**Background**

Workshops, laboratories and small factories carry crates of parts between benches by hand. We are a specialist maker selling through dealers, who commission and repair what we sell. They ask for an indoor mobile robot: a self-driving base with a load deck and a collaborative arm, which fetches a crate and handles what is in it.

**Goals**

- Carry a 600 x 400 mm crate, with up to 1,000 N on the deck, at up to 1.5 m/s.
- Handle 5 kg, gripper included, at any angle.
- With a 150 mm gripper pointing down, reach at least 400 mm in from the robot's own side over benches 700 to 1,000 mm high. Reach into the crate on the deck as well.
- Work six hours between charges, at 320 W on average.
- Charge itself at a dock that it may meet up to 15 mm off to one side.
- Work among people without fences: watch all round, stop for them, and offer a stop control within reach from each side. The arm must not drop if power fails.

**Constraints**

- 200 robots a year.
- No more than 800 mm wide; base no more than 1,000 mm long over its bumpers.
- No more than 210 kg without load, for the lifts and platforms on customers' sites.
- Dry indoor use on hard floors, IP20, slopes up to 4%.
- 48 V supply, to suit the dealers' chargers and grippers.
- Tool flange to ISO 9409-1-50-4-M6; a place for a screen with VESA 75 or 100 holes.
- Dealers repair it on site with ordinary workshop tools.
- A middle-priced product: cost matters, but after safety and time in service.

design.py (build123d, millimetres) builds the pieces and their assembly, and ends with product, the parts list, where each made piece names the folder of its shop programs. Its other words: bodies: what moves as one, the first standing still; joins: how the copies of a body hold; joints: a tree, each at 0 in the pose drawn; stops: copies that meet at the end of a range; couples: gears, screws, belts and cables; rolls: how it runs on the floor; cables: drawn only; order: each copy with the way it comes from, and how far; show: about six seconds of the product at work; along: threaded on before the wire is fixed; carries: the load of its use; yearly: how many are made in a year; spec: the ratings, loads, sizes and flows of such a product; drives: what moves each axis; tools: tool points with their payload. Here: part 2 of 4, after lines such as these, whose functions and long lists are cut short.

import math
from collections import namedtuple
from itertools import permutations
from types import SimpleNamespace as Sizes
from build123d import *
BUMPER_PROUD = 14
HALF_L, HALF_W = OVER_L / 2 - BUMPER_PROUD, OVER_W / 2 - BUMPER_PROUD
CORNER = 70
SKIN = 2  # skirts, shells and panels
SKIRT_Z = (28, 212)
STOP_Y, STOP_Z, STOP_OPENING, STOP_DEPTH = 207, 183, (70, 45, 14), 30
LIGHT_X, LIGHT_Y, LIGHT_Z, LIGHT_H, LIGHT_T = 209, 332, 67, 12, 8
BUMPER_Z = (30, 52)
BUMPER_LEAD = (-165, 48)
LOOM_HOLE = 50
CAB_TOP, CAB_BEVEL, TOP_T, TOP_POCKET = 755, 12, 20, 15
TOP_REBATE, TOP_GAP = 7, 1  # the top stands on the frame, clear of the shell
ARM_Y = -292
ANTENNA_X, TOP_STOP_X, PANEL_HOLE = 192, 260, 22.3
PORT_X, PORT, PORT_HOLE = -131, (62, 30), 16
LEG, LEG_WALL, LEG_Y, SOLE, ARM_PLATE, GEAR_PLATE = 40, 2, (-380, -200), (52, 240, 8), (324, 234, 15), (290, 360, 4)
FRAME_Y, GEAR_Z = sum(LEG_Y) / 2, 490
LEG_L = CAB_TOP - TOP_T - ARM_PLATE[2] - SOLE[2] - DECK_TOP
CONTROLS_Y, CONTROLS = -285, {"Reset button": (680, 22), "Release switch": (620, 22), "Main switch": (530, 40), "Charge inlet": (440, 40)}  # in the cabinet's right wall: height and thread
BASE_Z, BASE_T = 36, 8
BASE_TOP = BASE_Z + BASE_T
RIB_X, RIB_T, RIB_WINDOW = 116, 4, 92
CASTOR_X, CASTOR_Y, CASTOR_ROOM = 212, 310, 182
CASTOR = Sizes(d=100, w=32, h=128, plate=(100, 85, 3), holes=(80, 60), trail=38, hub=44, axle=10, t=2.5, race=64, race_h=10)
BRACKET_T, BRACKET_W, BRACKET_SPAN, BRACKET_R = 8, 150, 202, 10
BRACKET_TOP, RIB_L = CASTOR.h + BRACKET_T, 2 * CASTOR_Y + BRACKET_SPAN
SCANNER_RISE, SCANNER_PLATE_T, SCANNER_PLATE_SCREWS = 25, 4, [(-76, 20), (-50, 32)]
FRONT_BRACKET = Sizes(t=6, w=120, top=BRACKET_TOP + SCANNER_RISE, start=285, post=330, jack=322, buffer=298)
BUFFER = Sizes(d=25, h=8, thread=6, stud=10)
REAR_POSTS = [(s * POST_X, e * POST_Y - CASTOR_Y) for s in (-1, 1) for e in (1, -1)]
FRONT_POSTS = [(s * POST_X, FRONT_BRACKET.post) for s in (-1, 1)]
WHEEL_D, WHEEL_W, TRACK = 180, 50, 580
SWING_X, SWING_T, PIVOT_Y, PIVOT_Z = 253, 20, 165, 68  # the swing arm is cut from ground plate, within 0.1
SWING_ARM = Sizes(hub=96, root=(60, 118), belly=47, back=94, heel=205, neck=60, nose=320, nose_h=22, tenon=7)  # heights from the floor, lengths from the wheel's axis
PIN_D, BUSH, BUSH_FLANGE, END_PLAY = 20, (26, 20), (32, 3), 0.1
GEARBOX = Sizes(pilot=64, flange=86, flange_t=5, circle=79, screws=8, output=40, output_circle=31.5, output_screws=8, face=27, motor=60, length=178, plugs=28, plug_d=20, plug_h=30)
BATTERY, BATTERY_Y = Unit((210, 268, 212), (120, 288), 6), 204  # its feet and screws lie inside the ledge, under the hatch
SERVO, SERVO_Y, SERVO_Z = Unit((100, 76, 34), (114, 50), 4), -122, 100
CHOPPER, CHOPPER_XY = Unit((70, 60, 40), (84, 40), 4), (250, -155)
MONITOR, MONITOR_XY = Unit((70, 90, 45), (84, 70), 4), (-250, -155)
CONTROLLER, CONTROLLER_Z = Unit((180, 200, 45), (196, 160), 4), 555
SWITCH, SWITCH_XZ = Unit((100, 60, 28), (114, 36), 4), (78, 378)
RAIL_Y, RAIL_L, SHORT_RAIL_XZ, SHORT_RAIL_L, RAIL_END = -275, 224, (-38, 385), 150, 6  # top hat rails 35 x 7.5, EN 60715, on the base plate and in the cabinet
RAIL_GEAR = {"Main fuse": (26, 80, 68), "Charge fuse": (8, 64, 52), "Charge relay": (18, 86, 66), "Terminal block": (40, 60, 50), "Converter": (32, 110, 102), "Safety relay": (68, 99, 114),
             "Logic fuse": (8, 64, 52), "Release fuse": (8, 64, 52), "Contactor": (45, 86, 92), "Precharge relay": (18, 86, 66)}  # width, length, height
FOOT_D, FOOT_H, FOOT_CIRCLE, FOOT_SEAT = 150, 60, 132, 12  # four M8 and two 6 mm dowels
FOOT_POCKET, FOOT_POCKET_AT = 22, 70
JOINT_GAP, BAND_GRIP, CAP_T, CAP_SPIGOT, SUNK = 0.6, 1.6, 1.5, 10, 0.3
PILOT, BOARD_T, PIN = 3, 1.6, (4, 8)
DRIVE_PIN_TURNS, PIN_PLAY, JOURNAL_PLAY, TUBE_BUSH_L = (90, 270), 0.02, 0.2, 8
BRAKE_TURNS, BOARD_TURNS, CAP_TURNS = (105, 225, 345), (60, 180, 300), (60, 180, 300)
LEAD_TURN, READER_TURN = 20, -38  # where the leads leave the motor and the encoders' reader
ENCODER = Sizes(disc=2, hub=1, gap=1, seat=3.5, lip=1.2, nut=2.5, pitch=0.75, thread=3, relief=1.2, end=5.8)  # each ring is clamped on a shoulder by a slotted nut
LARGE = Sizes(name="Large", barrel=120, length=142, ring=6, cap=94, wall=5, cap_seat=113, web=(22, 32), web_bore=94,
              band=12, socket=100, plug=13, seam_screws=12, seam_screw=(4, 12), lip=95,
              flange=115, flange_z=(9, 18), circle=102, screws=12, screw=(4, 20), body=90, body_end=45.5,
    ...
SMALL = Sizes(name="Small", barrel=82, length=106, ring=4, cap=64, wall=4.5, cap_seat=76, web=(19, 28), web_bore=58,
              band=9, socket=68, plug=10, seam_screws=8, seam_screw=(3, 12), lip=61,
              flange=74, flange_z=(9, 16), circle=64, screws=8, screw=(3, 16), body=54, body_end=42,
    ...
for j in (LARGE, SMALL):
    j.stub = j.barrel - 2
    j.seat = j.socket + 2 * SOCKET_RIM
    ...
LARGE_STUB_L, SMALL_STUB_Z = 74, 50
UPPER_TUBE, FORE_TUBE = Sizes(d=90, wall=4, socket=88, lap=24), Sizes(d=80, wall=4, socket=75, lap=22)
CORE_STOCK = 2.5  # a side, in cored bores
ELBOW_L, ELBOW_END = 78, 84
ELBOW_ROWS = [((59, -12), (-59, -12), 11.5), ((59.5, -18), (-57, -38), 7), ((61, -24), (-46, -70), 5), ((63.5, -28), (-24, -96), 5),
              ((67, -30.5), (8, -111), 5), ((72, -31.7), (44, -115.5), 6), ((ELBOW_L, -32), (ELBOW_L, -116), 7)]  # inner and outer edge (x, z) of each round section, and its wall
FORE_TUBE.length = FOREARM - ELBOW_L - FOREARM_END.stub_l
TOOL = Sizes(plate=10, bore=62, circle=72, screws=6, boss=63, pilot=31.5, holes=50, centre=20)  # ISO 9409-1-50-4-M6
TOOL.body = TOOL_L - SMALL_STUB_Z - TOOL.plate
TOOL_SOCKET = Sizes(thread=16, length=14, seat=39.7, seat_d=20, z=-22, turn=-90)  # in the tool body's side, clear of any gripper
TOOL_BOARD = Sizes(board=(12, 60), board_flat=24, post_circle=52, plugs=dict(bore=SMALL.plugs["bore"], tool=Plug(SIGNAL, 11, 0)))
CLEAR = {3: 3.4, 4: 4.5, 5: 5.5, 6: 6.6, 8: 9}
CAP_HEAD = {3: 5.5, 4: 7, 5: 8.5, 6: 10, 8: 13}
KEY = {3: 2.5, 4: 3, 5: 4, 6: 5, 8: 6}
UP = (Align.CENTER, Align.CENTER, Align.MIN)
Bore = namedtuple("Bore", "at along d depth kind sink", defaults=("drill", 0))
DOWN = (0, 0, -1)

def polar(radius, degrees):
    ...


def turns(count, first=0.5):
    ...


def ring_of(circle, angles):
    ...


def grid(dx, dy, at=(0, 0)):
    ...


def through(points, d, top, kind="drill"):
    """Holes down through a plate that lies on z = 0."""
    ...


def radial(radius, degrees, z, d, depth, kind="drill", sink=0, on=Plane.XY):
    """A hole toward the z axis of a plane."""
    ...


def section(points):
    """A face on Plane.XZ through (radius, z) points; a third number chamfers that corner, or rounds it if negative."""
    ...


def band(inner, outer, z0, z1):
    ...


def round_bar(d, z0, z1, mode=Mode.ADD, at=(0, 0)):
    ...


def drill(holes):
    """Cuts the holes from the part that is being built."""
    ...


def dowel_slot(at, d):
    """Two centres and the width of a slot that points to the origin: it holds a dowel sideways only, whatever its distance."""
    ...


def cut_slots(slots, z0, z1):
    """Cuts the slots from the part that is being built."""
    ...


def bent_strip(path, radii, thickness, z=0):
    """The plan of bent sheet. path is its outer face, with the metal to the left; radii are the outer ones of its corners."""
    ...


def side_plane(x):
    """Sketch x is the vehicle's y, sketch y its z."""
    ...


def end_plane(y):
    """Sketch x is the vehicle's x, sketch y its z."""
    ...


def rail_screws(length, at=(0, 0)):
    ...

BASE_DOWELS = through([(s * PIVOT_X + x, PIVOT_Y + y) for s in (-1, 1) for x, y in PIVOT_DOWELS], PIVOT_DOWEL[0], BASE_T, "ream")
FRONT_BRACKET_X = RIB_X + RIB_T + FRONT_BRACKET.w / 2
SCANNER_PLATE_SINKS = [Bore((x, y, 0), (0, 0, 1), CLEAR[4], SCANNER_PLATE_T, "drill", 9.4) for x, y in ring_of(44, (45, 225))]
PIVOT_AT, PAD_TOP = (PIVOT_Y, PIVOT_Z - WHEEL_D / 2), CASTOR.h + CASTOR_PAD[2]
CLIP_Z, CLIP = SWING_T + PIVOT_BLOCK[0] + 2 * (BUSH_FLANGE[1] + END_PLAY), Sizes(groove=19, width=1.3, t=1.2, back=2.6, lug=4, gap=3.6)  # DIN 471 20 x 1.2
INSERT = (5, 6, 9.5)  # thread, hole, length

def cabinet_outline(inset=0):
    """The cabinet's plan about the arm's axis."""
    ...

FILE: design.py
FOOT_BOLTS, FOOT_DOWELS = ring_of(FOOT_CIRCLE, turns(4, 0)), ring_of(FOOT_CIRCLE, (45, 225))
TOP_FITTINGS = [(s * x, 0) for s in (-1, 1) for x in (ANTENNA_X, TOP_STOP_X)]
TOP_PLAY, PORT_RECESS = SKIN + 0.6, (PORT[0] + 0.8, PORT[1] + 0.8, 4.4)
TOP_POCKETS, TOP_POCKET_SIZE = [(s * 221, 4) for s in (-1, 1)], (150, 224, 40)
DOWEL_DEPTH = 13
TOP_DOWELS = [Bore((x, y, TOP_T), DOWN, 6, DOWEL_DEPTH, "ream") for x, y in FOOT_DOWELS]


def make_cabinet_top():
    with BuildPart() as top:
        extrude(Pos(0, 0, TOP_REBATE) * cabinet_outline(), TOP_T - TOP_REBATE, dir=(0, 0, 1))
        chamfer(top.edges().group_by(Axis.Z)[-1], CAB_BEVEL)
        extrude(cabinet_outline(TOP_PLAY), TOP_REBATE, dir=(0, 0, 1))
        with BuildSketch():
            with Locations(*TOP_POCKETS):
                RectangleRounded(*TOP_POCKET_SIZE)
        extrude(amount=TOP_POCKET, mode=Mode.SUBTRACT)
        with BuildSketch(Plane.XY.offset(TOP_T)):
            with Locations((PORT_X, 0)):
                RectangleRounded(*PORT_RECESS)
        extrude(amount=-SKIN, mode=Mode.SUBTRACT)
        drill([*through(FOOT_BOLTS, CLEAR[8], TOP_T), *through(TOP_FITTINGS, PANEL_HOLE, TOP_T), *TOP_DOWELS])
        drill([*through([(0, 0)], LOOM_HOLE, TOP_T), *through([(PORT_X, 0)], PORT_HOLE, TOP_T)])
    return top.part


def make_port_lid():
    """Blanks the way for a gripper's hose; it is pushed out from below if one is fitted."""
    with BuildPart() as lid:
        with BuildSketch():
            RectangleRounded(*PORT, 4)
        extrude(amount=SKIN)
    return lid.part


def make_cabinet_leg():
    with BuildPart() as leg:
        with BuildSketch():
            RectangleRounded(LEG, LEG, 2 * LEG_WALL)
            RectangleRounded(LEG - 2 * LEG_WALL, LEG - 2 * LEG_WALL, LEG_WALL, mode=Mode.SUBTRACT)
        extrude(amount=LEG_L)
    return leg.part


def make_sole():
    with BuildPart() as sole:
        with BuildSketch():
            RectangleRounded(*SOLE[:2], 5)
            with Locations(*[(0, y - FRAME_Y) for x, y in REAR_POSTS if x > 0]):
                Circle(CLEAR[8] / 2, mode=Mode.SUBTRACT)
            with Locations(*[(0, y - FRAME_Y) for y in LEG_Y]):
                Circle(10, mode=Mode.SUBTRACT)  # vents the leg
        extrude(amount=SOLE[2])
    return sole.part


ARM_PLATE_TAPS = through(FOOT_BOLTS, 8, ARM_PLATE[2], "tap")


def make_arm_plate():
    with BuildPart() as plate:
        with BuildSketch():
            with Locations((0, FRAME_Y - ARM_Y)):
                RectangleRounded(*ARM_PLATE[:2], 6)
                with GridLocations(ARM_PLATE[0], 0, 2, 1):
                    RectangleRounded(120, 130, 20, mode=Mode.SUBTRACT)  # way for the driver and the antennas
            Circle(LOOM_HOLE / 2, mode=Mode.SUBTRACT)
        extrude(amount=ARM_PLATE[2])
        drill(ARM_PLATE_TAPS)
    return plate.part


GEAR_TAPS = [*through([*grid(*CONTROLLER.holes, (0, CONTROLLER_Z - GEAR_Z)), *grid(*reversed(SWITCH.holes), (SWITCH_XZ[0], SWITCH_XZ[1] - GEAR_Z))], 4, GEAR_PLATE[2], "tap"),
             *through(rail_screws(SHORT_RAIL_L, (SHORT_RAIL_XZ[0], SHORT_RAIL_XZ[1] - GEAR_Z)), 5, GEAR_PLATE[2], "tap")]


def make_gear_plate():
    with BuildPart() as plate:
        with BuildSketch():
            RectangleRounded(*GEAR_PLATE[:2], 5)
            with Locations((0, CONTROLLER_Z - GEAR_Z)):
                RectangleRounded(170, 180, 20, mode=Mode.SUBTRACT)
        extrude(amount=GEAR_PLATE[2])
        drill(GEAR_TAPS)
    return plate.part


# ================================================================ arm: links
# A socket's plane lies on the seam, with the link behind it (-z) and the joint that it takes in front.
def seam_bores(j, on):
    """Countersunk holes for the radial screws, under the band."""
    d = j.seam_screw[0]
    return [radial(j.seat / 2, a, -j.band / 2, CLEAR[d], (j.seat - j.socket) / 2 + 0.5, "drill", round(2.24 * d + 2 * SUNK, 1), on) for a in turns(j.seam_screws)]


PIN_SLOT = PIN[0] + 0.02  # close, so that the pin shares the torque with the screws


def pin_slot_depth(j):
    return j.band / 2 + PIN[0] / 2 + 0.3


def cut_socket(j, on):
    """Bore, band seat, pin slot and screw holes for a joint's output flange, from the open part."""
    with BuildPart(mode=Mode.PRIVATE) as room:
        revolve(section([(0, -j.plug), (j.socket / 2, -j.plug), (j.socket / 2, -0.5), (j.socket / 2 + 0.5, 0), (0, 0)]), Axis.Z)
        revolve(band(j.seat, j.seat + 20, -j.band, 0), Axis.Z)
        Box(j.seat / 2 + 2, PIN_SLOT, pin_slot_depth(j), align=(Align.MIN, Align.CENTER, Align.MAX))
    add(on * room.part, mode=Mode.SUBTRACT)
    drill(seam_bores(j, on))


def tube_pins(tube, outside, on):
    return [radial(outside / 2, a, -tube.lap / 2, PIN[0], (outside - tube.socket) / 2 + 2, "ream", on=on) for a in (90, 270)]


def cut_tube_socket(tube, outside, on):
    r, deep = tube.socket / 2, tube.lap + 0.5
    with BuildPart(mode=Mode.PRIVATE) as room:
        revolve(section([(0, -deep), (r, -deep), (r, -0.4), (r + 0.4, 0), (0, 0)]), Axis.Z)
    add(on * room.part, mode=Mode.SUBTRACT)
    drill(tube_pins(tube, outside, on))


def stub_plane(h):
    return Plane((h.stub_l, 0, h.stub_z), x_dir=(0, 0, 1), z_dir=(1, 0, 0))


def stub_core(h):
    return (h.tube.socket if h.tube else h.joint.socket) - 2 * CORE_STOCK


def housing_end(h):
    return h.length - h.joint.ring


def saddle_outline(h):
    """The raised pad as it is seen along the stub."""
    with BuildSketch(Plane.YZ) as pad:
        with Locations((0, h.stub_z)):
            Rectangle(h.saddle.width, h.saddle.length)
        for corners, r in zip(pad.vertices().group_by(Axis.Y), h.saddle.radii):
            fillet([pad.vertices().sort_by_distance(v.center())[0] for v in corners], r)
    return pad.sketch


def housing_body(h, stock=0):
    """Barrel and stub with their blend; stock lengthens the three ends."""
    r, length, s = h.joint.barrel / 2, housing_end(h) - JOINT_GAP + 2 * stock, h.saddle
    with BuildPart() as body:
        with Locations((0, 0, JOINT_GAP - stock)):
            Cylinder(r + (s.proud if s else 0), length, rotation=(0, 0, 180), align=UP)
        with BuildSketch(Plane.YZ):
            with Locations((0, h.stub_z)):
                Circle(h.stub / 2)
        extrude(amount=h.stub_l + stock)
        fillet([e for e in body.edges() if e.geom_type not in (GeomType.LINE, GeomType.CIRCLE)], h.blend)
        if s:
            extrude(saddle_outline(h), h.stub_l + stock, dir=(1, 0, 0), mode=Mode.INTERSECT)
            with Locations((0, 0, JOINT_GAP - stock)):
                Cylinder(r, length, rotation=(0, 0, 180), align=UP)
        if s and s.slot:
            with BuildSketch(Plane((*polar(r - s.slot[1], s.slot_turn), s.slot_z), x_dir=(0, 0, 1), z_dir=(*polar(1, s.slot_turn), 0))):
                Rectangle(s.slot[0], r / 2)
            extrude(amount=s.slot[1] + 0.3, taper=-15, mode=Mode.SUBTRACT)
    return body.part


def housing_room(h, stock=0, past=0):
    """The cored inside: the barrel before and behind the web, and the stub's passage, which keeps clear of the web."""
    j = h.joint
    r, bore, front, back = j.barrel / 2 - j.wall, j.web_bore / 2 - stock, j.web[0] - stock, housing_end(h) + past
    mouth = min(r, j.flange / 2 - 1.5)
    with BuildPart() as room:
        with BuildSketch(Plane.YZ):
            with Locations((0, h.stub_z)):
                Circle(stub_core(h) / 2)
        extrude(amount=h.stub_l + past)
        round_bar(j.barrel - 2, -1, j.web[1] + 1, Mode.SUBTRACT)
        revolve(section([(0, -past), (mouth, -past), (mouth, front, -2), (bore, front), (bore, j.web[1]), (r, j.web[1], -2), (r, back), (0, back)]), Axis.Z)
    return room.part


def web_taps(j):
    return [Bore((x, y, j.web[0]), (0, 0, 1), j.screw[0], j.web[1] - j.web[0], "tap") for x, y in ring_of(j.circle, turns(j.screws))]


def cap_taps(h):
    j = h.joint
    return [radial(j.barrel / 2, a, housing_end(h) + sum(cap_grooves(j)[1][1:]) / 2, 3, (j.barrel - j.cap_seat) / 2 + 0.5, "tap") for a in CAP_TURNS]


FLANGE_PLAY = 0.6


def make_housing(h):
    j, end = h.joint, housing_end(h)
    with BuildPart() as housing:
        add(housing_body(h))
        chamfer(housing.edges().group_by(Axis.Z)[0], 0.8)
        add(housing_room(h), mode=Mode.SUBTRACT)
        round_bar(j.flange + FLANGE_PLAY, 0, j.web[0], Mode.SUBTRACT)
        r = j.cap_seat / 2
        revolve(section([(0, end - CAP_SPIGOT - 0.5), (r, end - CAP_SPIGOT - 0.5), (r, end - 0.6), (r + 0.6, end), (0, end)]), Axis.Z, mode=Mode.SUBTRACT)
        if h.tube:
            cut_tube_socket(h.tube, h.stub, stub_plane(h))
        else:
            cut_socket(j, stub_plane(h))
        drill([*web_taps(j), *cap_taps(h)])
    return housing.part


ELBOW_TUBE_PLANE = Plane((ELBOW_L, 0, -LARGE_STUB_L), x_dir=(0, 0, 1), z_dir=(1, 0, 0))


def elbow_body(hollow=False, stock=0):
    """The bend, or its cored inside, with straight ends that are stock longer."""
    rings = []
    for inner, outer, wall in ELBOW_ROWS:
        a, b = Vector(inner[0], 0, inner[1]), Vector(outer[0], 0, outer[1])
        across = (b - a).normalized()
        rings.append((Plane((a + b) / 2, x_dir=-across, z_dir=across.cross(Vector(0, 1, 0))), (b - a).length / 2 - wall * hollow))
    with BuildPart() as body:
        for plane, r in rings:
            with BuildSketch(plane):
                Circle(r)
        loft()
        round_bar(2 * rings[0][1], -LARGE.band, stock)
        if stock:
            with Locations(ELBOW_TUBE_PLANE):
                Cylinder(rings[-1][1], stock, align=UP)
    return body.part


def make_elbow():
    with BuildPart() as elbow:
        add(elbow_body())
        add(elbow_body(True, 1), mode=Mode.SUBTRACT)
        cut_socket(LARGE, Plane.XY)
        cut_tube_socket(FORE_TUBE, ELBOW_END + 0.6, ELBOW_TUBE_PLANE)
    return elbow.part


def tube_outline(t):
    r, spigot, bore = t.d / 2, t.socket / 2 - 0.04, t.d / 2 - t.wall  # 0.08 of play for the epoxy
    return [(bore, -t.lap), (spigot, -t.lap, 0.5), (spigot, 0), (r, 0, 0.4), (r, t.length, 0.4), (spigot, t.length), (spigot, t.length + t.lap, 0.5), (bore, t.length + t.lap)]


def tube_bores(t):
    return [radial(t.socket / 2, a, z, PIN[0] + 0.1, t.wall) for z in (-t.lap / 2, t.length + t.lap / 2) for a in (90, 270)]


def make_tube(t):
    with BuildPart() as tube:
        revolve(section(tube_outline(t)), Axis.Z)
        drill(tube_bores(t))
    return tube.part


FOOT = [(55, 0, 0.5), (FOOT_D / 2, 0, 0.8), (FOOT_D / 2, 14, -12), (64.5, 32, -40), (60, FOOT_H - LARGE.band), (LARGE.seat / 2, FOOT_H - LARGE.band), (LARGE.seat / 2, FOOT_H),
        (LARGE.socket / 2, FOOT_H, 0.5), (LARGE.socket / 2, FOOT_H - LARGE.plug), (46, FOOT_H - LARGE.plug), (46, 38), (55, 16)]
FOOT_DOWEL_BORES = [Bore((x, y, 0), (0, 0, 1), 6.1, 9) for x, y in FOOT_DOWELS]


def make_foot():
    with BuildPart() as foot:
        revolve(section(FOOT), Axis.Z)
        with BuildSketch(Plane.XY.offset(FOOT_SEAT)):
            with PolarLocations(FOOT_POCKET_AT + 10, 4):
                SlotCenterToCenter(20, FOOT_POCKET)
        extrude(amount=FOOT_H, mode=Mode.SUBTRACT)
        with Locations((0, 0, FOOT_H)):
            Box(LARGE.seat / 2 + 2, PIN_SLOT, pin_slot_depth(LARGE), align=(Align.MIN, Align.CENTER, Align.MAX), mode=Mode.SUBTRACT)
        drill([*through(FOOT_BOLTS, CLEAR[8], FOOT_SEAT), *FOOT_DOWEL_BORES, *seam_bores(LARGE, Plane.XY.offset(FOOT_H))])
    return foot.part


def make_seam_band(j):  # covers the seam screws; drawn with its free bore and its stretched outside
    with BuildPart() as cover:
        revolve(band(j.seat - BAND_GRIP, j.stub, 0.1 - j.band, -0.1), Axis.Z)
    return cover.part


CAP_LEDGE, CAP_PLAY = 2.3, 0.25


def cap_ring_outline(j):
    """z = 0 is the housing's end."""
    r, spigot, seat, lip = j.barrel / 2, j.cap_seat / 2 - 0.08, j.cap / 2 + CAP_PLAY, j.ring - CAP_T - 2
    return [(spigot - 2.9, -CAP_SPIGOT), (spigot, -CAP_SPIGOT, 0.5), (spigot, 0), (r, 0), (r, j.ring, 1 - j.ring), (seat, j.ring, 0.3), (seat, j.ring - CAP_T),
            (seat - CAP_LEDGE, j.ring - CAP_T), (seat - CAP_LEDGE, lip), (spigot - 2.9, lip)]


def cap_grooves(j):
    """For the O-ring, squeezed 13%, and for the set screws, whose holes lie outside it: root diameter, from, to."""
    return [(j.cap_seat - 2.6, -8.6, -6.6), (j.cap_seat - 2.2, -5.3, -1.9)]


PRY_NOTCH = (12, 6, 1.2)  # for a blade, under the rim


def pry_notch_x(j):
    return j.cap_seat / 2 + 0.2 + PRY_NOTCH[1] / 2


def make_cap_ring(j):
    with BuildPart() as ring:
        revolve(section(cap_ring_outline(j)), Axis.Z)
        for root, z0, z1 in cap_grooves(j):
            revolve(band(root, j.cap_seat, z0, z1), Axis.Z, mode=Mode.SUBTRACT)
        with BuildSketch():
            with Locations((pry_notch_x(j), 0)):
                SlotOverall(*PRY_NOTCH[:2], rotation=90)
        extrude(amount=PRY_NOTCH[2], mode=Mode.SUBTRACT)
    return ring.part


def make_cap(j):
    with BuildPart() as cap:
        Cylinder(j.cap / 2, CAP_T, align=UP)
    return cap.part


# ================================================================ arm: inside a joint
def hub_outline(j):
    """From the back of an output flange through its bore to the front: cable mouth, seat of the tube, pilot on the reducer."""
    inner, outer, pilot = j.tube[0] / 2, j.tube[1] / 2 + 0.02, j.output / 2 + 0.02
    return [(inner, -j.plug, 1), (inner, j.tube_z[0]), (outer, j.tube_z[0]), (outer, -PILOT, 0.4), (pilot, -PILOT), (pilot, 0, 0.4)]


def hub_bores(j):
    d, points = j.output_screw[0], ring_of(j.output_circle, turns(j.screws))
    return ([Bore((x, y, -j.plug), (0, 0, 1), CLEAR[d], j.plug - PILOT) for x, y in points],
            [Bore((x, y, -j.plug), (0, 0, 1), 2 * d, j.plug - PILOT - j.output_grip) for x, y in points])


def drive_pin_slots(j):
    """The pilot centres the flange, so its two pins stand in radial slots and take only torque.
    They back up the screws' friction: a stop on the brake, 235 or 40 N m, puts 3.6 or 1.1 kN on each at most."""
    return [dowel_slot(at, j.drive_pin[0]) for at in ring_of(j.pin_circle, DRIVE_PIN_TURNS)]


def output_flange_outline(j):
    r = j.socket / 2 - 0.03  # close, so that the radial screws clamp the socket on it
    return [*hub_outline(j), (r, 0, 0.4), (r, -j.plug, 0.8)]


def plug_bores(j):
    d, length = j.seam_screw
    deep = length + SUNK - (j.seat - j.socket) / 2 + 1
    return [*(radial(j.socket / 2, a, -j.band / 2, d, deep, "blind") for a in turns(j.seam_screws)), radial(j.socket / 2, 0, -j.band / 2, PIN[0], 6, "ream")]


def make_output_flange(j):
    with BuildPart() as flange:
        revolve(section(output_flange_outline(j)), Axis.Z)
        for holes in (*hub_bores(j), plug_bores(j)):
            drill(holes)
        cut_slots(drive_pin_slots(j), -j.plug, -PILOT)
    return flange.part


def ring_seat(j, ring, outer, end):
    """The end of a shaft or tube, from its outside: the shoulder for an encoder ring, the ring's seat and the nut's thread."""
    r = j.nuts[ring][0] / 2
    return [(outer, j.ring_z[ring]), (r, j.ring_z[ring]), (r, end, 0.4)]


def thread_relief(j, ring, end):
    """Root diameter, from, to."""
    return j.nuts[ring][0] - 1.1, end - ENCODER.thread - ENCODER.relief, end - ENCODER.thread


def output_tube_outline(j):  # of centreless-ground tube, h8
    """Its journal runs free in the motor shaft's bush, which only catches it if the leads push it aside."""
    inner, outer, journal = j.tube[0] / 2, j.tube[1] / 2, j.journal / 2
    return [(inner, j.tube_z[0]), (outer, j.tube_z[0], 0.3), (outer, j.journal_z - 0.5), (journal, j.journal_z), *ring_seat(j, "output", journal, j.tube_z[1]), (inner, j.tube_z[1])]


def make_output_tube(j):
    root, z0, z1 = thread_relief(j, "output", j.tube_z[1])
    with BuildPart() as tube:
        revolve(section(output_tube_outline(j)), Axis.Z)
        revolve(band(root, j.tube[1], z0, z1), Axis.Z, mode=Mode.SUBTRACT)
    return tube.part


def sleeve_outline(j):
    pilot, stator, coils, seat = j.web_bore / 2 - 0.02, j.stator[1] / 2 + 0.025, j.stator[1] / 2 - 1.2, j.bearing[2] / 2 + 0.012
    step, boss, top = j.body_end + 0.7, j.brake_pilot / 2 - 0.01, j.sleeve_end + ENCODER.lip  # the boss centres the brake, and through it the encoders' reader
    return [(j.body / 2 + 0.01, j.flange_z[1], 0.5), (j.flange / 2, j.flange_z[1], 0.3), (j.flange / 2, j.web[0], 0.3), (pilot, j.web[0]), (pilot, step + 3.5, 0.8),
            (j.sleeve / 2, step + 3.5), (j.sleeve / 2, j.sleeve_end, 0.8), (boss, j.sleeve_end), (boss, top, 0.3), (seat - 1.5, top), (seat - 1.5, j.bearing_z[1]), (seat, j.bearing_z[1]),
            (seat, j.bearing_z[0], 0.4), (coils, j.bearing_z[0]), (coils, j.stack[1]), (stator, j.stack[1]), (stator, step, 0.5), (j.body / 2 + 0.01, step)]


def sleeve_bores(j):
    """Flange holes and the brake's threads."""
    return ([Bore((x, y, j.flange_z[1]), (0, 0, 1), CLEAR[j.screw[0]], j.web[0] - j.flange_z[1]) for x, y in ring_of(j.circle, turns(j.screws))],
            [Bore((x, y, j.sleeve_end), DOWN, 3, j.sleeve_end - j.bearing_z[0], "tap") for x, y in ring_of(j.post_circle, BRAKE_TURNS)])


def lead_notch(j):
    """Two centres and the floor. It is open to the end, so the motor's leads lie inside the sleeve's outline while that passes the housing's web."""
    return polar(j.stator[1] / 2 - 1, LEAD_TURN), polar(j.sleeve / 2 + 1, LEAD_TURN), j.lead_z - 1.6


def make_motor_sleeve(j):
    inner, outer, floor = lead_notch(j)
    with BuildPart() as sleeve:
        revolve(section(sleeve_outline(j)), Axis.Z)
        with BuildSketch(Plane.XY.offset(floor)):
            SlotArc(Edge.make_line(inner, outer), j.notch)
        extrude(amount=j.sleeve_end - floor, mode=Mode.SUBTRACT)
        for holes in sleeve_bores(j):
            drill(holes)
    return sleeve.part

def shaft_outline(j):
    front, rotor, shoulder, seat = j.body_end + 1, j.rotor / 2 - 0.015, j.bearing[1] / 2 - 0.2, j.bearing[0] / 2 - 0.012
    clear = j.bearing_z[0] - 0.5  # the reducer locates the shaft, so this shoulder keeps off the bearing
    return [(j.input / 2 + 0.01, front, 0.4), (j.hub / 2, front, 0.3), (j.hub / 2, j.hub_end, 0.3), (rotor, j.hub_end), (rotor, j.stack[1] + 3, 0.6), (shoulder, j.stack[1] + 3),
            (shoulder, clear), (seat, clear), (seat, j.sleeve_end - 0.2), (j.shaft / 2 - 0.015, j.sleeve_end + 0.5), *ring_seat(j, "motor", j.shaft / 2 - 0.015, j.shaft_end),
            (j.shaft_bore / 2, j.shaft_end), (j.shaft_bore / 2, j.stack[1]), (j.shaft_room / 2, j.stack[1]), (j.shaft_room / 2, j.input_end), (j.input / 2 + 0.01, j.input_end)]


def shaft_taps(j):
    return [radial(j.hub / 2, a, j.set_screw_z, j.set_screw, (j.hub - j.input) / 2 + 0.5, "tap") for a in (0, 90)]


def make_motor_shaft(j):
    root, z0, z1 = thread_relief(j, "motor", j.shaft_end)
    with BuildPart() as shaft:
        revolve(section(shaft_outline(j)), Axis.Z)
        revolve(band(root, j.shaft, z0, z1), Axis.Z, mode=Mode.SUBTRACT)
        with Locations((j.flat, 0, j.sleeve_end + 0.5)):  # drives the brake's hub
            Box(5, j.shaft, j.brake_l + 5, align=(Align.MIN, Align.CENTER, Align.MIN), mode=Mode.SUBTRACT)
        drill(shaft_taps(j))
    return shaft.part


def encoder_seat_outline(j):
    """One lip centres it on the brake, the other centres the reader."""
    bore, pilot, outer, z0, z1 = j.encoder / 2 + 1, j.brake / 2 + 0.02, j.brake / 2 + 2, j.brake_end - ENCODER.lip, j.reader_z + ENCODER.lip
    return [(bore, j.brake_end), (pilot, j.brake_end), (pilot, z0, 0.3), (outer, z0, 0.3), (outer, z1, 0.3), (pilot, z1, 0.3), (pilot, j.reader_z), (bore, j.reader_z)]


def encoder_seat_bores(j):
    """For the brake's screws and the board's standoffs."""
    return ([Bore((x, y, j.reader_z), DOWN, CLEAR[3], ENCODER.seat) for x, y in ring_of(j.post_circle, BRAKE_TURNS)],
            [Bore((x, y, j.reader_z), DOWN, 3, ENCODER.seat, "tap") for x, y in ring_of(j.post_circle, BOARD_TURNS)])


def make_encoder_seat(j):
    with BuildPart() as seat:
        revolve(section(encoder_seat_outline(j)), Axis.Z)
        for holes in encoder_seat_bores(j):
            drill(holes)
    return seat.part


def plug_place(plug):
    return Location((plug.x, plug.y), plug.facing)


def make_board(b):
    """A joint's drive board, or the tool's board."""
    with BuildPart() as board:
        with BuildSketch():
            Circle(b.board[1] / 2)
            Circle(b.board[0] / 2, mode=Mode.SUBTRACT)
            with Locations((b.board_flat, 0)):  # the leads come up past this edge
                Rectangle(b.board[1], b.board[1], align=(Align.MIN, Align.CENTER), mode=Mode.SUBTRACT)
            with Locations(*ring_of(b.post_circle, BOARD_TURNS)):
                Circle(1.6, mode=Mode.SUBTRACT)
            for plug in b.plugs.values():
                for x, y, d in plug.socket.pegs:
                    with Locations(plug_place(plug) * Pos(x, y)):
                        Circle(d / 2, mode=Mode.SUBTRACT)
        extrude(amount=BOARD_T)
    return board.part


TOOL_BODY = [*hub_outline(SMALL), (SMALL.barrel / 2, 0, 0.8), (SMALL.barrel / 2, -TOOL.body, 0.3), (TOOL.bore / 2, -TOOL.body, 0.5), (TOOL.bore / 2, -SMALL.plug)]
TOOL_SCREWS = ring_of(TOOL.circle, turns(TOOL.screws))
TOOL_TAPS = [Bore((x, y, -TOOL.body), (0, 0, 1), 3, 8, "blind") for x, y in TOOL_SCREWS]
TOOL_BOARD_ON = Pos(0, 0, -SMALL.plug - SMALL.standoff) * Rot(180, 0, 0) * Rot(0, 0, -TOOL_SOCKET.turn)
TOOL_BOARD_TAPS = [Bore(tuple((TOOL_BOARD_ON * Pos(x, y, -SMALL.standoff - SMALL.plug)).position), DOWN, 3, SMALL.plug, "tap") for x, y in ring_of(TOOL_BOARD.post_circle, BOARD_TURNS)]
SOCKET_SEAT = radial(SMALL.barrel / 2, TOOL_SOCKET.turn, TOOL_SOCKET.z, TOOL_SOCKET.seat_d, SMALL.barrel / 2 - TOOL_SOCKET.seat)
SOCKET_TAP = radial(TOOL_SOCKET.seat, TOOL_SOCKET.turn, TOOL_SOCKET.z, TOOL_SOCKET.thread, TOOL_SOCKET.seat - TOOL.bore / 2 + 1.5, "tap")


def make_tool_body():
    with BuildPart() as body:
        revolve(section(TOOL_BODY), Axis.Z)
        for holes in (*hub_bores(SMALL), TOOL_TAPS, TOOL_BOARD_TAPS, [SOCKET_SEAT], [SOCKET_TAP]):
            drill(holes)
        cut_slots(drive_pin_slots(SMALL), -SMALL.plug, -PILOT)
    return body.part


TOOL_RIM, TOOL_GRIP, TOOL_SPIGOT, TOOL_RECESS, TOOL_CENTRE = TOOL.plate - 2, 4, 3, 6, 11
TOOL_PLATE = [(0, -TOOL_SPIGOT), (TOOL.bore / 2 - 0.02, -TOOL_SPIGOT, 0.5), (TOOL.bore / 2 - 0.02, 0), (SMALL.barrel / 2, 0, 0.3), (SMALL.barrel / 2, TOOL_RIM, 1.2), (TOOL.boss / 2, TOOL_RIM),
              (TOOL.boss / 2, TOOL.plate, 0.5), (TOOL.pilot / 2, TOOL.plate, 0.5), (TOOL.pilot / 2, TOOL.plate - TOOL_RECESS), (TOOL.centre / 2, TOOL.plate - TOOL_RECESS),
              (TOOL.centre / 2, TOOL.plate - TOOL_CENTRE), (0, TOOL.plate - TOOL_CENTRE)]
TOOL_PLATE_BORES = ([Bore((x, y, TOOL_RIM), DOWN, CLEAR[3], TOOL_RIM) for x, y in TOOL_SCREWS],
                    [Bore((x, y, TOOL_RIM), DOWN, 6, TOOL_RIM - TOOL_GRIP) for x, y in TOOL_SCREWS],
                    [Bore((x, y, TOOL.plate), DOWN, 6, TOOL.plate + TOOL_SPIGOT, "tap") for x, y in ring_of(TOOL.holes, turns(4))],
                    [Bore((-TOOL.holes / 2, 0, TOOL.plate), DOWN, 6, TOOL.plate + TOOL_SPIGOT, "ream")])


def make_tool_plate():
    with BuildPart() as plate:
        revolve(section(TOOL_PLATE), Axis.Z)
        for holes in TOOL_PLATE_BORES:
            drill(holes)
    return plate.part


# ================================================================ bought: joint parts
def make_ring(inner, outer, length):
    with BuildPart() as ring:
        revolve(band(inner, outer, 0, length), Axis.Z)
    return ring.part


def make_bearing_inner_ring(j):
    return make_ring(*j.bearing[:2], j.bearing_z[1] - j.bearing_z[0])


def make_bearing_outer_ring(j):
    return make_ring(j.bearing[1] + 0.2, j.bearing[2], j.bearing_z[1] - j.bearing_z[0])


def make_tube_bush(j):
    return make_ring(j.tube[1] + 0.04, j.shaft_bore + 0.04, TUBE_BUSH_L)  # its bore as it is once pressed in


def make_cable_bush(j):
    """Keeps the twisting lead off the edge of an output tube's bore."""
    bore, outer = j.tube[0] / 2 - 0.85, j.tube[0] / 2 - 0.05
    with BuildPart() as bush:
        revolve(section([(bore, -7, 0.4), (outer, -7), (outer, 0), (outer + 0.9, 0), (outer + 0.9, 1), (bore, 1, 0.9)]), Axis.Z)
    return bush.part


def make_encoder_ring(j, ring):
    """z = 0 is its magnetic face."""
    bore, top = j.nuts[ring][0] / 2 + 0.01, ENCODER.disc + ENCODER.hub
    with BuildPart() as disc:
        revolve(section([(bore, 0), (j.encoder / 2, 0), (j.encoder / 2, ENCODER.disc), (bore + 3, ENCODER.disc), (bore + 3, top), (bore, top)]), Axis.Z)
    return disc.part


def make_ring_nut(j, ring):
    thread, outer = j.nuts[ring]
    with BuildPart() as nut:
        revolve(band(thread, outer, 0, ENCODER.nut), Axis.Z)
        with Locations((0, 0, ENCODER.nut)):
            Box(outer, 2, 2, mode=Mode.SUBTRACT)  # for a tubular key
    return nut.part


STANDOFF_THREAD, STANDOFF_DEPTH = 6, 4.5


def make_standoff(length):
    with BuildPart() as standoff:
        with BuildSketch():
            RegularPolygon(2.5, 6, major_radius=False)
        extrude(amount=length)
        round_bar(3, -STANDOFF_THREAD, 0)
        round_bar(3, length - STANDOFF_DEPTH, length, Mode.SUBTRACT)
    return standoff.part


def make_joint_seal(j):
    """Sits in the housing's mouth, ahead of the reducer's screws; its lip is drawn 0.3 into the output flange that it runs on."""
    r, lip = (j.flange + FLANGE_PLAY) / 2 + 0.05, j.lip / 2
    with BuildPart() as seal:
        revolve(section([(r, 0.9), (r, 4.6, 0.4), (lip + 2.5, 4.6), (lip - 0.4, -0.3), (lip + 0.6, -0.3), (lip + 3.3, 3.2), (r - 2.5, 3.2), (r - 2.5, 0.9)]), Axis.Z)
    return seal.part


def make_reducer_housing(j):
    gap, floor = 0.45, j.flange_z[1] - 2
    with BuildPart() as case:
        revolve(section([(j.output / 2 + gap, 0.5), (j.body / 2, 0.5, 0.8), (j.body / 2, j.flange_z[0]), (j.flange / 2, j.flange_z[0]), (j.flange / 2, j.flange_z[1]), (j.body / 2, j.flange_z[1]),
                         (j.body / 2, j.body_end, 0.8), (j.hollow[1] / 2 + gap, j.body_end), (j.hollow[1] / 2 + gap, floor), (j.output / 2 + gap, floor)]), Axis.Z)
        drill([Bore((x, y, j.flange_z[0]), (0, 0, 1), j.screw[0] + 0.5, j.flange_z[1] - j.flange_z[0]) for x, y in ring_of(j.circle, turns(j.screws))])
    return case.part


def reducer_threads(j):
    d = j.output_screw[0]
    return [Bore((x, y, -PILOT), (0, 0, 1), d, 2 * d) for x, y in ring_of(j.output_circle, turns(j.screws))]


def make_reducer_output(j):
    bore, back = j.hollow[1] / 2 + 0.45, j.flange_z[1] - 2.3
    with BuildPart() as disc:
        revolve(section([(bore, -PILOT), (j.output / 2, -PILOT, 0.5), (j.output / 2, back), (bore, back)]), Axis.Z)
        drill(reducer_threads(j))
        drill([Bore((x, y, -PILOT), (0, 0, 1), j.drive_pin[0], j.drive_pin[1] / 2) for x, y in ring_of(j.pin_circle, DRIVE_PIN_TURNS)])
    return disc.part


def make_reducer_input(j):
    bore, shaft, step = j.hollow[0] / 2, j.hollow[1] / 2, j.body_end + 0.4
    with BuildPart() as hollow:
        revolve(section([(bore, 0.5 - PILOT), (shaft, 0.5 - PILOT), (shaft, step), (j.input / 2, step), (j.input / 2, j.input_end, 0.4), (bore, j.input_end)]), Axis.Z)
        with Locations((0, 0, j.set_screw_z)):
            with PolarLocations(j.input / 2 + 0.5, 2, angular_range=180):
                Box(2, 12, 4.6, mode=Mode.SUBTRACT)  # flats for the set screws
    return hollow.part


def make_stator(j):
    with BuildPart() as stack:
        revolve(band(*j.stator, *j.stack), Axis.Z)
        with Locations((0, 0, j.stack[0])):
            with PolarLocations(j.stator[0] / 2, 18):
                Box(2.4, 1.2, j.stack[1] - j.stack[0], align=UP, mode=Mode.SUBTRACT)
    return stack.part


def make_windings(j):
    inner, outer = j.stator[0] / 2 + 1.3, j.stator[1] / 2 - 2
    with BuildPart() as coils:
        for root, tip in ((j.stack[0], j.stack[0] - j.winding), (j.stack[1], j.stack[1] + j.winding)):
            revolve(section([(inner, root), (outer, root), (outer, tip, 1.2), (inner, tip, 1.2)]), Axis.Z)
    return coils.part


def make_rotor(j):
    outer = j.stator[0] - 1.2
    with BuildPart() as rotor:
        revolve(band(j.rotor, outer, j.hub_end, j.stack[1] + 2), Axis.Z)
        with Locations((0, 0, j.hub_end)):
            with PolarLocations(outer / 2, 20):
                Box(4, 0.5, j.stack[1] + 2 - j.hub_end, align=UP, mode=Mode.SUBTRACT)
    return rotor.part


def make_brake(j):
    bore, room, pilot, z = j.shaft / 2 + 3.4, j.post_circle / 2 - 3.6, j.brake_pilot / 2 + 0.01, j.sleeve_end
    with BuildPart() as brake:
        revolve(section([(pilot, z, 0.3), (j.brake / 2, z), (j.brake / 2, j.brake_end, 0.3), (bore, j.brake_end), (bore, z + 5.4), (room, z + 5.4), (room, z + 3), (bore, z + 3),
                         (bore, z + ENCODER.lip + 0.2), (pilot, z + ENCODER.lip + 0.2)]), Axis.Z)
        drill([Bore((x, y, j.brake_end), DOWN, CLEAR[3], j.brake_l) for x, y in ring_of(j.post_circle, BRAKE_TURNS + BOARD_TURNS)])
    return brake.part


def make_brake_disc(j):
    z = j.sleeve_end
    with BuildPart() as disc:
        round_bar(j.shaft + 6, z + ENCODER.lip + 0.5, j.brake_end - 1)
        round_bar(j.post_circle - 8, z + 3.2, z + 5.2)
        with BuildSketch(Plane.XY.offset(z)):
            Circle(j.shaft / 2)
            with Locations((j.flat + 0.02, 0)):
                Rectangle(5, j.shaft, align=(Align.MIN, Align.CENTER), mode=Mode.SUBTRACT)
        extrude(amount=j.brake_l, mode=Mode.SUBTRACT)
    return disc.part


def reader_socket(j):
    return Location((*polar(j.post_circle / 2 + 1, READER_TURN), j.reader_z + BOARD_T), READER_TURN)


def make_encoder_reader(j):
    with BuildPart() as reader:
        with BuildSketch(Plane.XY.offset(j.reader_z)):
            Circle(j.brake / 2)
            Circle(j.nuts["motor"][1] / 2 + 0.8, mode=Mode.SUBTRACT)
            for angles, d in ((BOARD_TURNS, CLEAR[3]), (BRAKE_TURNS, CAP_HEAD[3] + 0.7)):
                with Locations(*ring_of(j.post_circle, angles)):
                    Circle(d / 2, mode=Mode.SUBTRACT)
        extrude(amount=BOARD_T)
        with Locations(reader_socket(j)):
            Box(4, 5, 3, align=UP)  # keyed socket
    return reader.part


def make_o_ring(j):
    with BuildPart() as ring:
        Torus(cap_grooves(j)[0][0] / 2 + 0.75, 0.75)
    return ring.part


def make_tool_socket():
    r = TOOL_SOCKET.thread / 2
    with BuildPart() as socket:
        revolve(section([(0, -TOOL_SOCKET.length), (r, -TOOL_SOCKET.length), (r, 0), (9.5, 0), (9.5, 5.5, 0.6), (5.5, 5.5), (5.5, 2), (4, 2), (4, 5), (0, 5)]), Axis.Z)
        with Locations((0, 0, 5)):
            with PolarLocations(2.7, 8):
                Hole(0.5, 3)
    return socket.part


# ================================================================ bought: vehicle parts
def make_castor_plate():
    c = CASTOR
    floor = c.plate[2] + c.race_h + c.t
    with BuildPart() as plate:
        with BuildSketch():
            RectangleRounded(*c.plate[:2], 7.5)
            with GridLocations(*c.holes, 2, 2):
                Circle(CLEAR[8] / 2, mode=Mode.SUBTRACT)
        extrude(amount=-c.plate[2])
        revolve(section([(0, -c.plate[2]), (23, -c.plate[2]), (29.5, -7.5), (6, -7.5), (6, -floor - 0.2), (9, -floor - 0.2), (6, -floor - 3.2), (0, -floor - 3.2)]), Axis.Z)
    return plate.part


CASTOR_AXLE = (0, -CASTOR.trail, CASTOR.d / 2 - CASTOR.h)


def make_castor_fork():
    c = CASTOR
    top = -c.plate[2] - c.race_h
    with BuildPart() as fork:
        with BuildSketch(Plane.YZ):
            Polygon((c.race / 2, top), (-c.race / 2, top), (-c.trail - 13, CASTOR_AXLE[2]), (-c.trail - 6, CASTOR_AXLE[2] - 12), (-c.trail + 10, CASTOR_AXLE[2] - 10), (c.race / 2, top - 10), align=None)
        extrude(amount=c.hub / 2 + c.t, both=True)
        with Locations((0, 0, top - c.t)):
            Box(c.hub, 2 * c.d, c.h, align=(Align.CENTER, Align.CENTER, Align.MAX), mode=Mode.SUBTRACT)
        with Locations((0, 0, top)):
            Cone(c.race / 2, 29.5, 5.3, align=UP)
        round_bar(12.2, top - c.t, 0, Mode.SUBTRACT)
        with Locations(Location(CASTOR_AXLE, (0, 90, 0))):
            Cylinder(c.axle / 2, c.hub + 2 * c.t + 16)
        with BuildSketch(*[Plane((s * (c.hub / 2 + c.t), *CASTOR_AXLE[1:]), z_dir=(s, 0, 0)) for s in (-1, 1)]):
            RegularPolygon(8, 6, major_radius=False)
        extrude(amount=6.5)
    return fork.part


def make_castor_wheel():
    r, half, hub = CASTOR.d / 2, CASTOR.w / 2, CASTOR.hub / 2 - 0.2
    side = [(CASTOR.axle / 2 + 0.1, hub), (11, hub), (11, 6), (35, 6), (38, half), (r, half, -5)]
    with BuildPart() as wheel:
        revolve(section([*side, *[(p[0], -p[1], *p[2:]) for p in reversed(side)]]), Axis.Z)
    return wheel.part


GEARBOX_PLUG_Z = -GEARBOX.length - 12


def make_gearmotor():  # z = 0 is the flange's face on the swing arm
    g = GEARBOX
    with BuildPart() as case:
        with BuildSketch(Plane.XY.offset(-48)):
            RectangleRounded(g.motor, g.motor, 10)
        extrude(amount=48 - g.length)
        round_bar(g.pilot - 0.03, -48, SWING_T + 1)
        round_bar(g.flange, -g.flange_t, 0)
        round_bar(g.output + 0.4, 0, SWING_T + 1, Mode.SUBTRACT)
        for x in (-g.plugs / 2, g.plugs / 2):  # angled plugs for power and encoder, turned upward
            round_bar(g.plug_d, -g.length, GEARBOX_PLUG_Z - g.plug_d / 2 - 2, at=(x, 0))
            with Locations(Location((x, 0, GEARBOX_PLUG_Z), (-90, 0, 0))):
                Cylinder(g.plug_d / 2 - 1, g.plug_h, align=UP)
        drill([Bore((x, y, 0), DOWN, CLEAR[4], g.flange_t) for x, y in ring_of(g.circle, turns(g.screws))])
    return case.part


GEARBOX_THREADS = [Bore((x, y, GEARBOX.face), DOWN, 5, 10) for x, y in ring_of(GEARBOX.output_circle, turns(GEARBOX.output_screws))]
WHEEL_WEB = 8


def make_gearmotor_output():
    with BuildPart() as output:
        revolve(section([(0, 0.2), (GEARBOX.output / 2, 0.2), (GEARBOX.output / 2, GEARBOX.face, 0.5), (0, GEARBOX.face)]), Axis.Z)
        drill(GEARBOX_THREADS)
    return output.part


def make_drive_wheel():
    inside = TRACK / 2 - WHEEL_W / 2 - SWING_X + SWING_T / 2
    web, r, pilot = GEARBOX.face, WHEEL_D / 2, GEARBOX.output / 2 + 0.02
    with BuildPart() as wheel:
        revolve(section([(8, web), (pilot, web), (pilot, inside + 1), (70, inside + 1), (72, inside), (r, inside, -5), (r, inside + WHEEL_W, -5), (72, inside + WHEEL_W),
                         (66, web + WHEEL_WEB, -6), (8, web + WHEEL_WEB)]), Axis.Z)
        drill([Bore(h.at, (0, 0, 1), CLEAR[5], WHEEL_WEB) for h in GEARBOX_THREADS])
    return wheel.part


def make_pivot_bush():
    bore, outer, (flange, t) = PIN_D / 2 + 0.02, BUSH[0] / 2 + 0.02, BUSH_FLANGE
    with BuildPart() as bush:
        revolve(section([(bore, t, 0.4), (flange / 2, t), (flange / 2, 0), (outer, 0), (outer, t - BUSH[1], 0.4), (bore, t - BUSH[1])]), Axis.Z)
    return bush.part


def make_buffer():  # z = 0 is its seat
    b = BUFFER
    with BuildPart() as buffer:
        revolve(section([(0, -b.h), (b.d / 2, -b.h), (b.d / 2, 0), (b.thread / 2, 0), (b.thread / 2, b.stud, 0.6), (0, b.stud)]), Axis.Z)
    return buffer.part


def make_clip():
    inner = CLIP.groove / 2
    with BuildPart() as clip:
        with BuildSketch():
            with Locations((0, 0.2 * CLIP.back)):
                Circle(inner + 0.8 * CLIP.back)
            Rectangle(CLIP.gap + 2 * CLIP.lug, inner + CLIP.lug, align=(Align.CENTER, Align.MAX))
            Circle(inner + CLIP.lug, mode=Mode.INTERSECT)
            Circle(inner, mode=Mode.SUBTRACT)
            Rectangle(CLIP.gap, 2 * inner, align=(Align.CENTER, Align.MAX), mode=Mode.SUBTRACT)
            with Locations((0, -inner - 1.3)):
                with GridLocations(CLIP.gap + CLIP.lug, 0, 2, 1):
                    Circle(1, mode=Mode.SUBTRACT)  # for the pliers
        extrude(amount=CLIP.t)
    return clip.part


SCANNER_Z = BRACKET_TOP + SCANNER_RISE + SCANNER_PLATE_T
SCANNER_THREADS = [Bore(h.at, (0, 0, 1), 4, 9) for h in SCANNER_PLATE_SINKS]
COLLAR_TOP = SKIRT_Z[1] + 7 - SCANNER_Z


def make_scanner():
    with BuildPart() as scanner:
        with BuildSketch():
            RectangleRounded(58, 58, 12, rotation=45)
        extrude(amount=SKIRT_Z[1] - 4 - SCANNER_Z)
        revolve(section([(0, 10), (26, 10), (26, COLLAR_TOP, 1.5), (0, COLLAR_TOP)]), Axis.Z)
        drill(SCANNER_THREADS)
    return scanner.part


def make_scanner_window():
    with BuildPart() as window:
        revolve(section([(0, COLLAR_TOP), (19.5, COLLAR_TOP), (21.5, COLLAR_TOP + 34, 1), (0, COLLAR_TOP + 34)]), Axis.Z)
    return window.part


def make_bumper(tip):
    """Guards one end, and both sides as far as its skirt reaches."""
    x, y = HALF_W + BUMPER_PROUD, HALF_L + BUMPER_PROUD
    path = [(-x, tip), (-x, -y), (x, -y), (x, tip)]
    with BuildPart() as bumper:
        extrude(bent_strip(path, [CORNER + BUMPER_PROUD] * 2, BUMPER_PROUD, BUMPER_Z[0]), BUMPER_Z[1] - BUMPER_Z[0], dir=(0, 0, 1))
        rims = [e for z in (0, -1) for e in bumper.edges().group_by(Axis.Z)[z]]
        fillet([e for e in rims if e.geom_type == GeomType.CIRCLE and e.radius > CORNER + 1], 4)
        with BuildSketch(end_plane(-HALF_L)):  # moulded grommet for the lead
            with Locations(BUMPER_LEAD):
                Circle(2.4)
        extrude(amount=-2 * SKIN)
    return bumper.part


def make_light_strip():
    x, y = HALF_W - LIGHT_T, LIGHT_T - HALF_L
    with BuildPart() as strip:
        extrude(bent_strip([(LIGHT_X + 2, y), (x, y), (x, -LIGHT_Y - 2)], [CORNER - LIGHT_T], 2, 1), LIGHT_H - 2, dir=(0, 0, 1))
    return strip.part


def make_stop_body(collar, rise, well):
    """A 22 mm panel button: its collar above the panel, the well that the head slides in, thread and contact block below."""
    with BuildPart() as body:
        revolve(section([(0, -45), (10, -45), (10, -15), (11, -15), (11, 0), (collar / 2, 0), (collar / 2, rise, 0.6), (well / 2, rise), (well / 2, 0.5), (9, 0.5), (9, -6), (0, -6)]), Axis.Z)
    return body.part


def make_side_stop_head():
    with BuildPart() as head:
        revolve(section([(0, -2), (8.9, -2), (8.9, 16), (18, 16, -1.5), (18, STOP_DEPTH, -3.5), (0, STOP_DEPTH)]), Axis.Z)
    return head.part


def make_top_stop_head():
    with BuildPart() as head:
        revolve(section([(0, -4), (8.9, -4), (8.9, 2.5), (17.5, 2.5), (17.5, 3.4), (9, 5, -30), (0, 5)]), Axis.Z)
    return head.part


CONTROL_DEPTH = 45


def make_control_body(name):
    """A control in the cabinet's wall: its bezel outside, the well for its head, thread and contacts inside."""
    r = CONTROLS[name][1] / 2
    with BuildPart() as body:
        revolve(section([(0, -CONTROL_DEPTH), (r - 1, -CONTROL_DEPTH), (r - 1, -15), (r, -15), (r, 0), (r + 4, 0), (r + 4, 7, 1), (r - 2, 7), (r - 2, -6), (0, -6)]), Axis.Z)
    return body.part


def make_control_head(name, grip=None):
    """A button, or a knob or key with a grip of that length, thickness and height."""
    with BuildPart() as head:
        round_bar(CONTROLS[name][1] - 4.2, -5.9 if grip else -2, 8)
        if grip:
            with BuildSketch(Plane.XY.offset(8)):
                SlotOverall(*grip[:2])
            extrude(amount=grip[2])
    return head.part


def make_charge_inlet():
    with BuildPart() as inlet:
        add(make_control_body("Charge inlet"))
        with Locations((0, 0, -6)):
            with GridLocations(14, 0, 2, 1):
                Cylinder(5, 11, align=UP)  # two shrouded poles
                Cylinder(2, 11, align=UP, mode=Mode.SUBTRACT)
    return inlet.part


def make_panel_nut(thread):
    with BuildPart() as nut:
        with BuildSketch():
            RegularPolygon(thread / 2 + 2.5, 6, major_radius=False)
            Circle(thread / 2, mode=Mode.SUBTRACT)
        extrude(amount=-5)
    return nut.part


def make_antenna_base():
    with BuildPart() as base:
        revolve(section([(0, -14), (11, -14), (11, 0), (25, 0), (25, 15, 0.6), (0, 15)]), Axis.Z)
    return base.part


def make_antenna_dome():
    with BuildPart() as dome:
        revolve(section([(0, 15), (25.5, 15, 0.6), (25.5, 45, -24.5), (0, 45)]), Axis.Z)
    return dome.part


def make_speaker():
    with BuildPart() as speaker:
        revolve(section([(0, -3), (16, -0.5), (17.5, -0.5), (17.5, 0), (20, 0), (20, -2.5), (11, -5.5), (0, -5.5)]), Axis.Z)
    return speaker.part


FEET_T, PLUG_H = 3, 8


def make_unit(unit, sockets):
    """A cased electrical unit on a foot plate, with keyed sockets on its lid."""
    (length, width, height), (dx, dy) = unit.size, unit.holes
    with BuildPart() as case:
        Box(length, width, height, align=UP)
        chamfer(case.edges().group_by(Axis.Z)[-1], 2)
        with BuildSketch():
            RectangleRounded(dx + 3 * unit.screw, dy + 3 * unit.screw, 3)
        extrude(amount=FEET_T)
        for x, y in sockets:
            with Locations((x, y, height)):
                Box(12, 12, PLUG_H, align=UP)
        drill(through(grid(dx, dy), CLEAR[unit.screw], FEET_T))
    return case.part


POLE_X, POLE_Z, POLE_L = 40, 205, 14


def make_battery():
    with BuildPart() as battery:
        add(make_unit(BATTERY, []))
        with BuildSketch(end_plane(-BATTERY.size[1] / 2)):
            with Locations((-POLE_X, POLE_Z - BASE_TOP), (POLE_X, POLE_Z - BASE_TOP)):
                RectangleRounded(24, 24, 4)
        extrude(amount=POLE_L)
        with BuildSketch(Plane.XY.offset(BATTERY.size[2])):  # room for the fingers
            RectangleRounded(70, 110, 10)
        extrude(amount=-16, mode=Mode.SUBTRACT)
        with BuildSketch(Plane.YZ):  # handle
            with Locations((0, BATTERY.size[2] - 4)):
                RectangleRounded(130, 48, 12)
                RectangleRounded(110, 32, 6, mode=Mode.SUBTRACT)
        extrude(amount=9, both=True)
    return battery.part


def make_rail(length):
    half = [(13.5, 0), (13.5, 6.5), (17.5, 6.5), (17.5, 7.5), (12.5, 7.5), (12.5, 1)]
    with BuildPart() as rail:
        with BuildSketch(Plane.YZ):
            Polygon(*half, *[(-y, z) for y, z in reversed(half)], align=None)
        extrude(amount=length / 2, both=True)
        drill(through(rail_screws(length), CLEAR[5], 1))
    return rail.part


def make_rail_gear(name):
    width, length, height = RAIL_GEAR[name]
    side = [(length / 2, 4), (length / 2, 0.7 * height), (length / 2 - 14, 0.7 * height), (length / 2 - 14, height)]
    foot = [(17.5, 7.5), (17.5, 6.5), (16.9, 6.5), (18, 4), (19, 4), (19, 18), (20.5, 18), (20.5, 4)]  # sprung catch for the EN 60715 rail
    with BuildPart() as gear:
        with BuildSketch(Plane.YZ):
            Polygon(*foot, *side, *[(-y, z) for y, z in reversed(foot + side)], align=None)
        extrude(amount=width / 2, both=True)
    return gear.part


def make_earth_strap():
    with BuildPart() as strap:
        Box(20, 20, 2, align=(Align.CENTER, Align.CENTER, Align.MAX))
        with Locations((0, -11, 0)):
            Box(20, 2, BASE_Z, align=(Align.CENTER, Align.CENTER, Align.MAX))
        Hole(CLEAR[5] / 2)
    return strap.part


# ================================================================ bought: fasteners
def make_screw(kind, d, length):
    r, tip = d / 2, min(0.12 * d, 0.6)
    head = {"Cap": [(r, 0), (CAP_HEAD[d] / 2, 0), (CAP_HEAD[d] / 2, d, 0.08 * d), (0, d)],
            "Button": [(r, 0), (0.95 * d, 0), (0.95 * d, 0.08 * d), (0.8 * d, 0.3 * d), (0.39 * d, 0.55 * d), (0, 0.55 * d)],
            "Countersunk": [(r, -0.62 * d), (1.12 * d, 0), (0, 0)],
            "Set": [(r, 0), (0, 0)]}[kind]
    key = {"Cap": KEY[d], "Set": d / 2}.get(kind, 0.62 * d)
    with BuildPart() as screw:
        revolve(section([(0, -length), (r, -length, tip), *head]), Axis.Z)
        with BuildSketch(Plane.XY.offset(head[-1][1])):
            RegularPolygon(key / 2, 6, major_radius=False)
        extrude(amount=-0.4 * d, mode=Mode.SUBTRACT)
    return screw.part


def make_insert():
    with BuildPart() as insert:
        revolve(band(*INSERT[:2], -INSERT[2], 0), Axis.Z)
    return insert.part


def make_dowel(d, length):
    with BuildPart() as dowel:
        revolve(section([(0, 0), (d / 2, 0, 0.1 * d), (d / 2, length, 0.1 * d), (0, length)]), Axis.Z)
    return dowel.part


# ================================================================ where each copy stands, what moves with it, and the order of assembly
places, bodies, joins, screws = {}, {"chassis": []}, [], {}
joints, couples, drives, stops, cables, wheels, order = [], [], [], [], [], [], []
X, Y, Z = Vector(1, 0, 0), Vector(0, 1, 0), Vector(0, 0, 1)
FLIP, HALF_TURN = Rot(180, 0, 0), Rot(0, 0, 180)
STANDARD = {"Cap": "ISO4762", "Button": "ISO7380", "Countersunk": "ISO10642", "Set": "ISO4026"}


def numbers(vector):
    return [round(v, 4) + 0 for v in vector]


def point(frame, *at):
    return (frame * Pos(*at)).position


def z_of(frame):
    return frame.z_axis.direction


def put(piece, at, body="chassis"):
    places.setdefault(piece, []).append(at)
    copy = f"{piece}-{len(places[piece])}"
    bodies.setdefault(body, []).append(copy)
    return copy


def step(copies, way, travel):
    return {"put": [copies] if isinstance(copies, str) else copies, "from": numbers(way.normalized()), "travel": travel}


def fit(steps, piece, at, way=Z, travel=60, body="chassis", join=None):
    """Places one copy and adds its step; join is (kind, other copies)."""
    copy = put(piece, at, body)
    steps.append(step(copy, way, travel) if steps else {"put": [copy]})
    if join:
        joins.extend([copy, other, join[0]] for other in join[1:])
    return copy


def fit_group(steps, name, group, way, travel):
    steps.extend([{"group": name, "steps": group}, step("@" + name, way, travel)])


def head_on(frame, hole, above=0):
    """Where a screw's head bears, on a hole of the piece in that frame."""
    return frame * Plane(Vector(hole.at) - Vector(hole.along) * above, z_dir=-Vector(hole.along)).location


def fasten(steps, kind, d, length, heads, body="chassis", travel=None):
    """Screws, one step for each direction. All but those of covers and caps get medium threadlocker."""
    piece, by_way = f"{kind} screw M{d}x{length}", {}
    screws[piece] = (kind, d, length)
    for at in heads:
        by_way.setdefault(tuple(numbers(z_of(at))), []).append(put(piece, at, body))
    steps.extend(step(copies, Vector(way), travel or length + 4) for way, copies in by_way.items())


def hinge(name, on, moves, at, axis, span=None):
    joints.append({"name": name, "type": "hinge", "on": on, "moves": moves, "at": numbers(at), "axis": numbers(axis), **({"range": span} if span else {})})


def mount_unit(steps, piece, unit, at, travel=60):
    fit(steps, piece, at, z_of(at), travel)
    fasten(steps, "Cap", unit.screw, {4: 8, 6: 10}[unit.screw], [at * Pos(x, y, FEET_T) for x, y in grid(*unit.holes)])


def mount_rail(piece, length, gear, at, travel):
    group = []
    rail = fit(group, piece, at)
    for name, x in gear:
        fit(group, name, at * Pos(x, 0, 0), z_of(at), 20, join=("snap", rail))
    fit_group(order, f"{piece} with switchgear".lower(), group, z_of(at), travel)
    fasten(order, "Cap", 5, 8, [at * Pos(x, y, 1) for x, y in rail_screws(length)])


def mount_stop(steps, kind, at, panel):
    """A latching stop button in its panel hole."""
    name = f"{kind} stop {len(places.get(kind + ' stop body', [])) + 1}".lower()
    steps.append(step([put(f"{kind} stop body", at), put(f"{kind} stop head", at, name)], z_of(at), 50))
    fit(steps, "Panel nut", at * Pos(0, 0, -panel), -z_of(at), 45)
    joints.append({"name": name, "type": "slide", "on": "chassis", "moves": name, "at": numbers(at.position), "axis": numbers(-z_of(at)), "range": [0, {"Side": 4, "Top": 2}[kind]]})


# ---------------------------------------------------------------- chassis: MIG fillet welds, then castors, posts and electrics
BASE = Pos(0, 0, BASE_Z)
base = fit(order, "Base plate", BASE)
cross_rib = fit(order, "Cross rib", Pos(0, 0, BASE_TOP), join=("weld", base))
for x in (-RIB_X - RIB_T, RIB_X):
    fit(order, "Rib", side_plane(x).location * Pos(0, BASE_TOP, 0), travel=80, join=("weld", base, cross_rib))
for s in (-1, 1):
    fit(order, "Castor bracket", Plane((s * CASTOR_X, -CASTOR_Y, 0), x_dir=(0, s, 0), z_dir=(s, 0, 0)).location, travel=140, join=("weld", base))
    fit(order, "Front bracket", side_plane(s * FRONT_BRACKET_X).location, travel=140, join=("weld", base, f"Rib-{1 + (s > 0)}"))
BUFFER_Z = FRONT_BRACKET.top - FRONT_BRACKET.t
BUFFERS = {s: fit(order, "Rocker buffer", Pos(s * FRONT_BRACKET_X, FRONT_BRACKET.buffer, BUFFER_Z), -Z, 20) for s in (-1, 1)}
for h in BASE_DOWELS:
    fit(order, "Pivot dowel", BASE * Pos(*h.at[:2]), travel=20, join=("press", base))
for piece, spots, top, under in (("Deck post", REAR_POSTS, BRACKET_TOP, BRACKET_T), ("Front post", FRONT_POSTS, FRONT_BRACKET.top, FRONT_BRACKET.t)):
    for x, y in spots:
        fit(order, piece, Pos(x, y, top))
    fasten(order, "Cap", 8, 20, [Pos(x, y, top - under) * FLIP for x, y in spots], travel=top - BASE_Z + 30)


def mount_castor(name, x, y, body):
    at = Pos(x, y, CASTOR.h)
    axle = at * Location(CASTOR_AXLE, (0, 90, 0))
    tyre = put("Castor wheel", axle, name + " wheel")
    order.append(step([put("Castor plate", at, body), put("Castor fork", at, name), tyre], -Z, 100))
    fasten(order, "Cap", 8, 12, [at * Pos(u, v, -CASTOR.plate[2]) * FLIP for u, v in grid(*CASTOR.holes)], body)
    hinge(name, body, name, at.position, Z)
    hinge(name + " wheel", name, name + " wheel", axle.position, -X)
    wheels.append([name + " wheel", tyre])


SERVOS = {s: Plane((s * (RIB_X + RIB_T), SERVO_Y, SERVO_Z), x_dir=(0, s, 0), z_dir=(s, 0, 0)).location for s in (-1, 1)}
for at in SERVOS.values():
    mount_unit(order, "Wheel servo drive", SERVO, at, 30)
CHOPPER_AT = Pos(*CHOPPER_XY, BASE_TOP)
mount_unit(order, "Brake chopper", CHOPPER, CHOPPER_AT, 140)
MONITOR_AT = Pos(*MONITOR_XY, BASE_TOP)
mount_unit(order, "Speed monitor", MONITOR, MONITOR_AT, 140)


def swing_to(y, z, level):
    """The swing arm's angle at which its point (y, z) reaches a level."""
    arm, height = y - PIVOT_Y, z - PIVOT_Z
    return round(math.degrees(math.asin((level - PIVOT_Z) / math.hypot(arm, height)) - math.atan2(height, arm)), 2)

SWING = [swing_to(SWING_ARM.heel, SWING_ARM.belly, BASE_TOP), -swing_to(FRONT_BRACKET.buffer + BUFFER.d / 2, BUFFER_Z - BUFFER.h, PAD_TOP)]
HUBS = {}
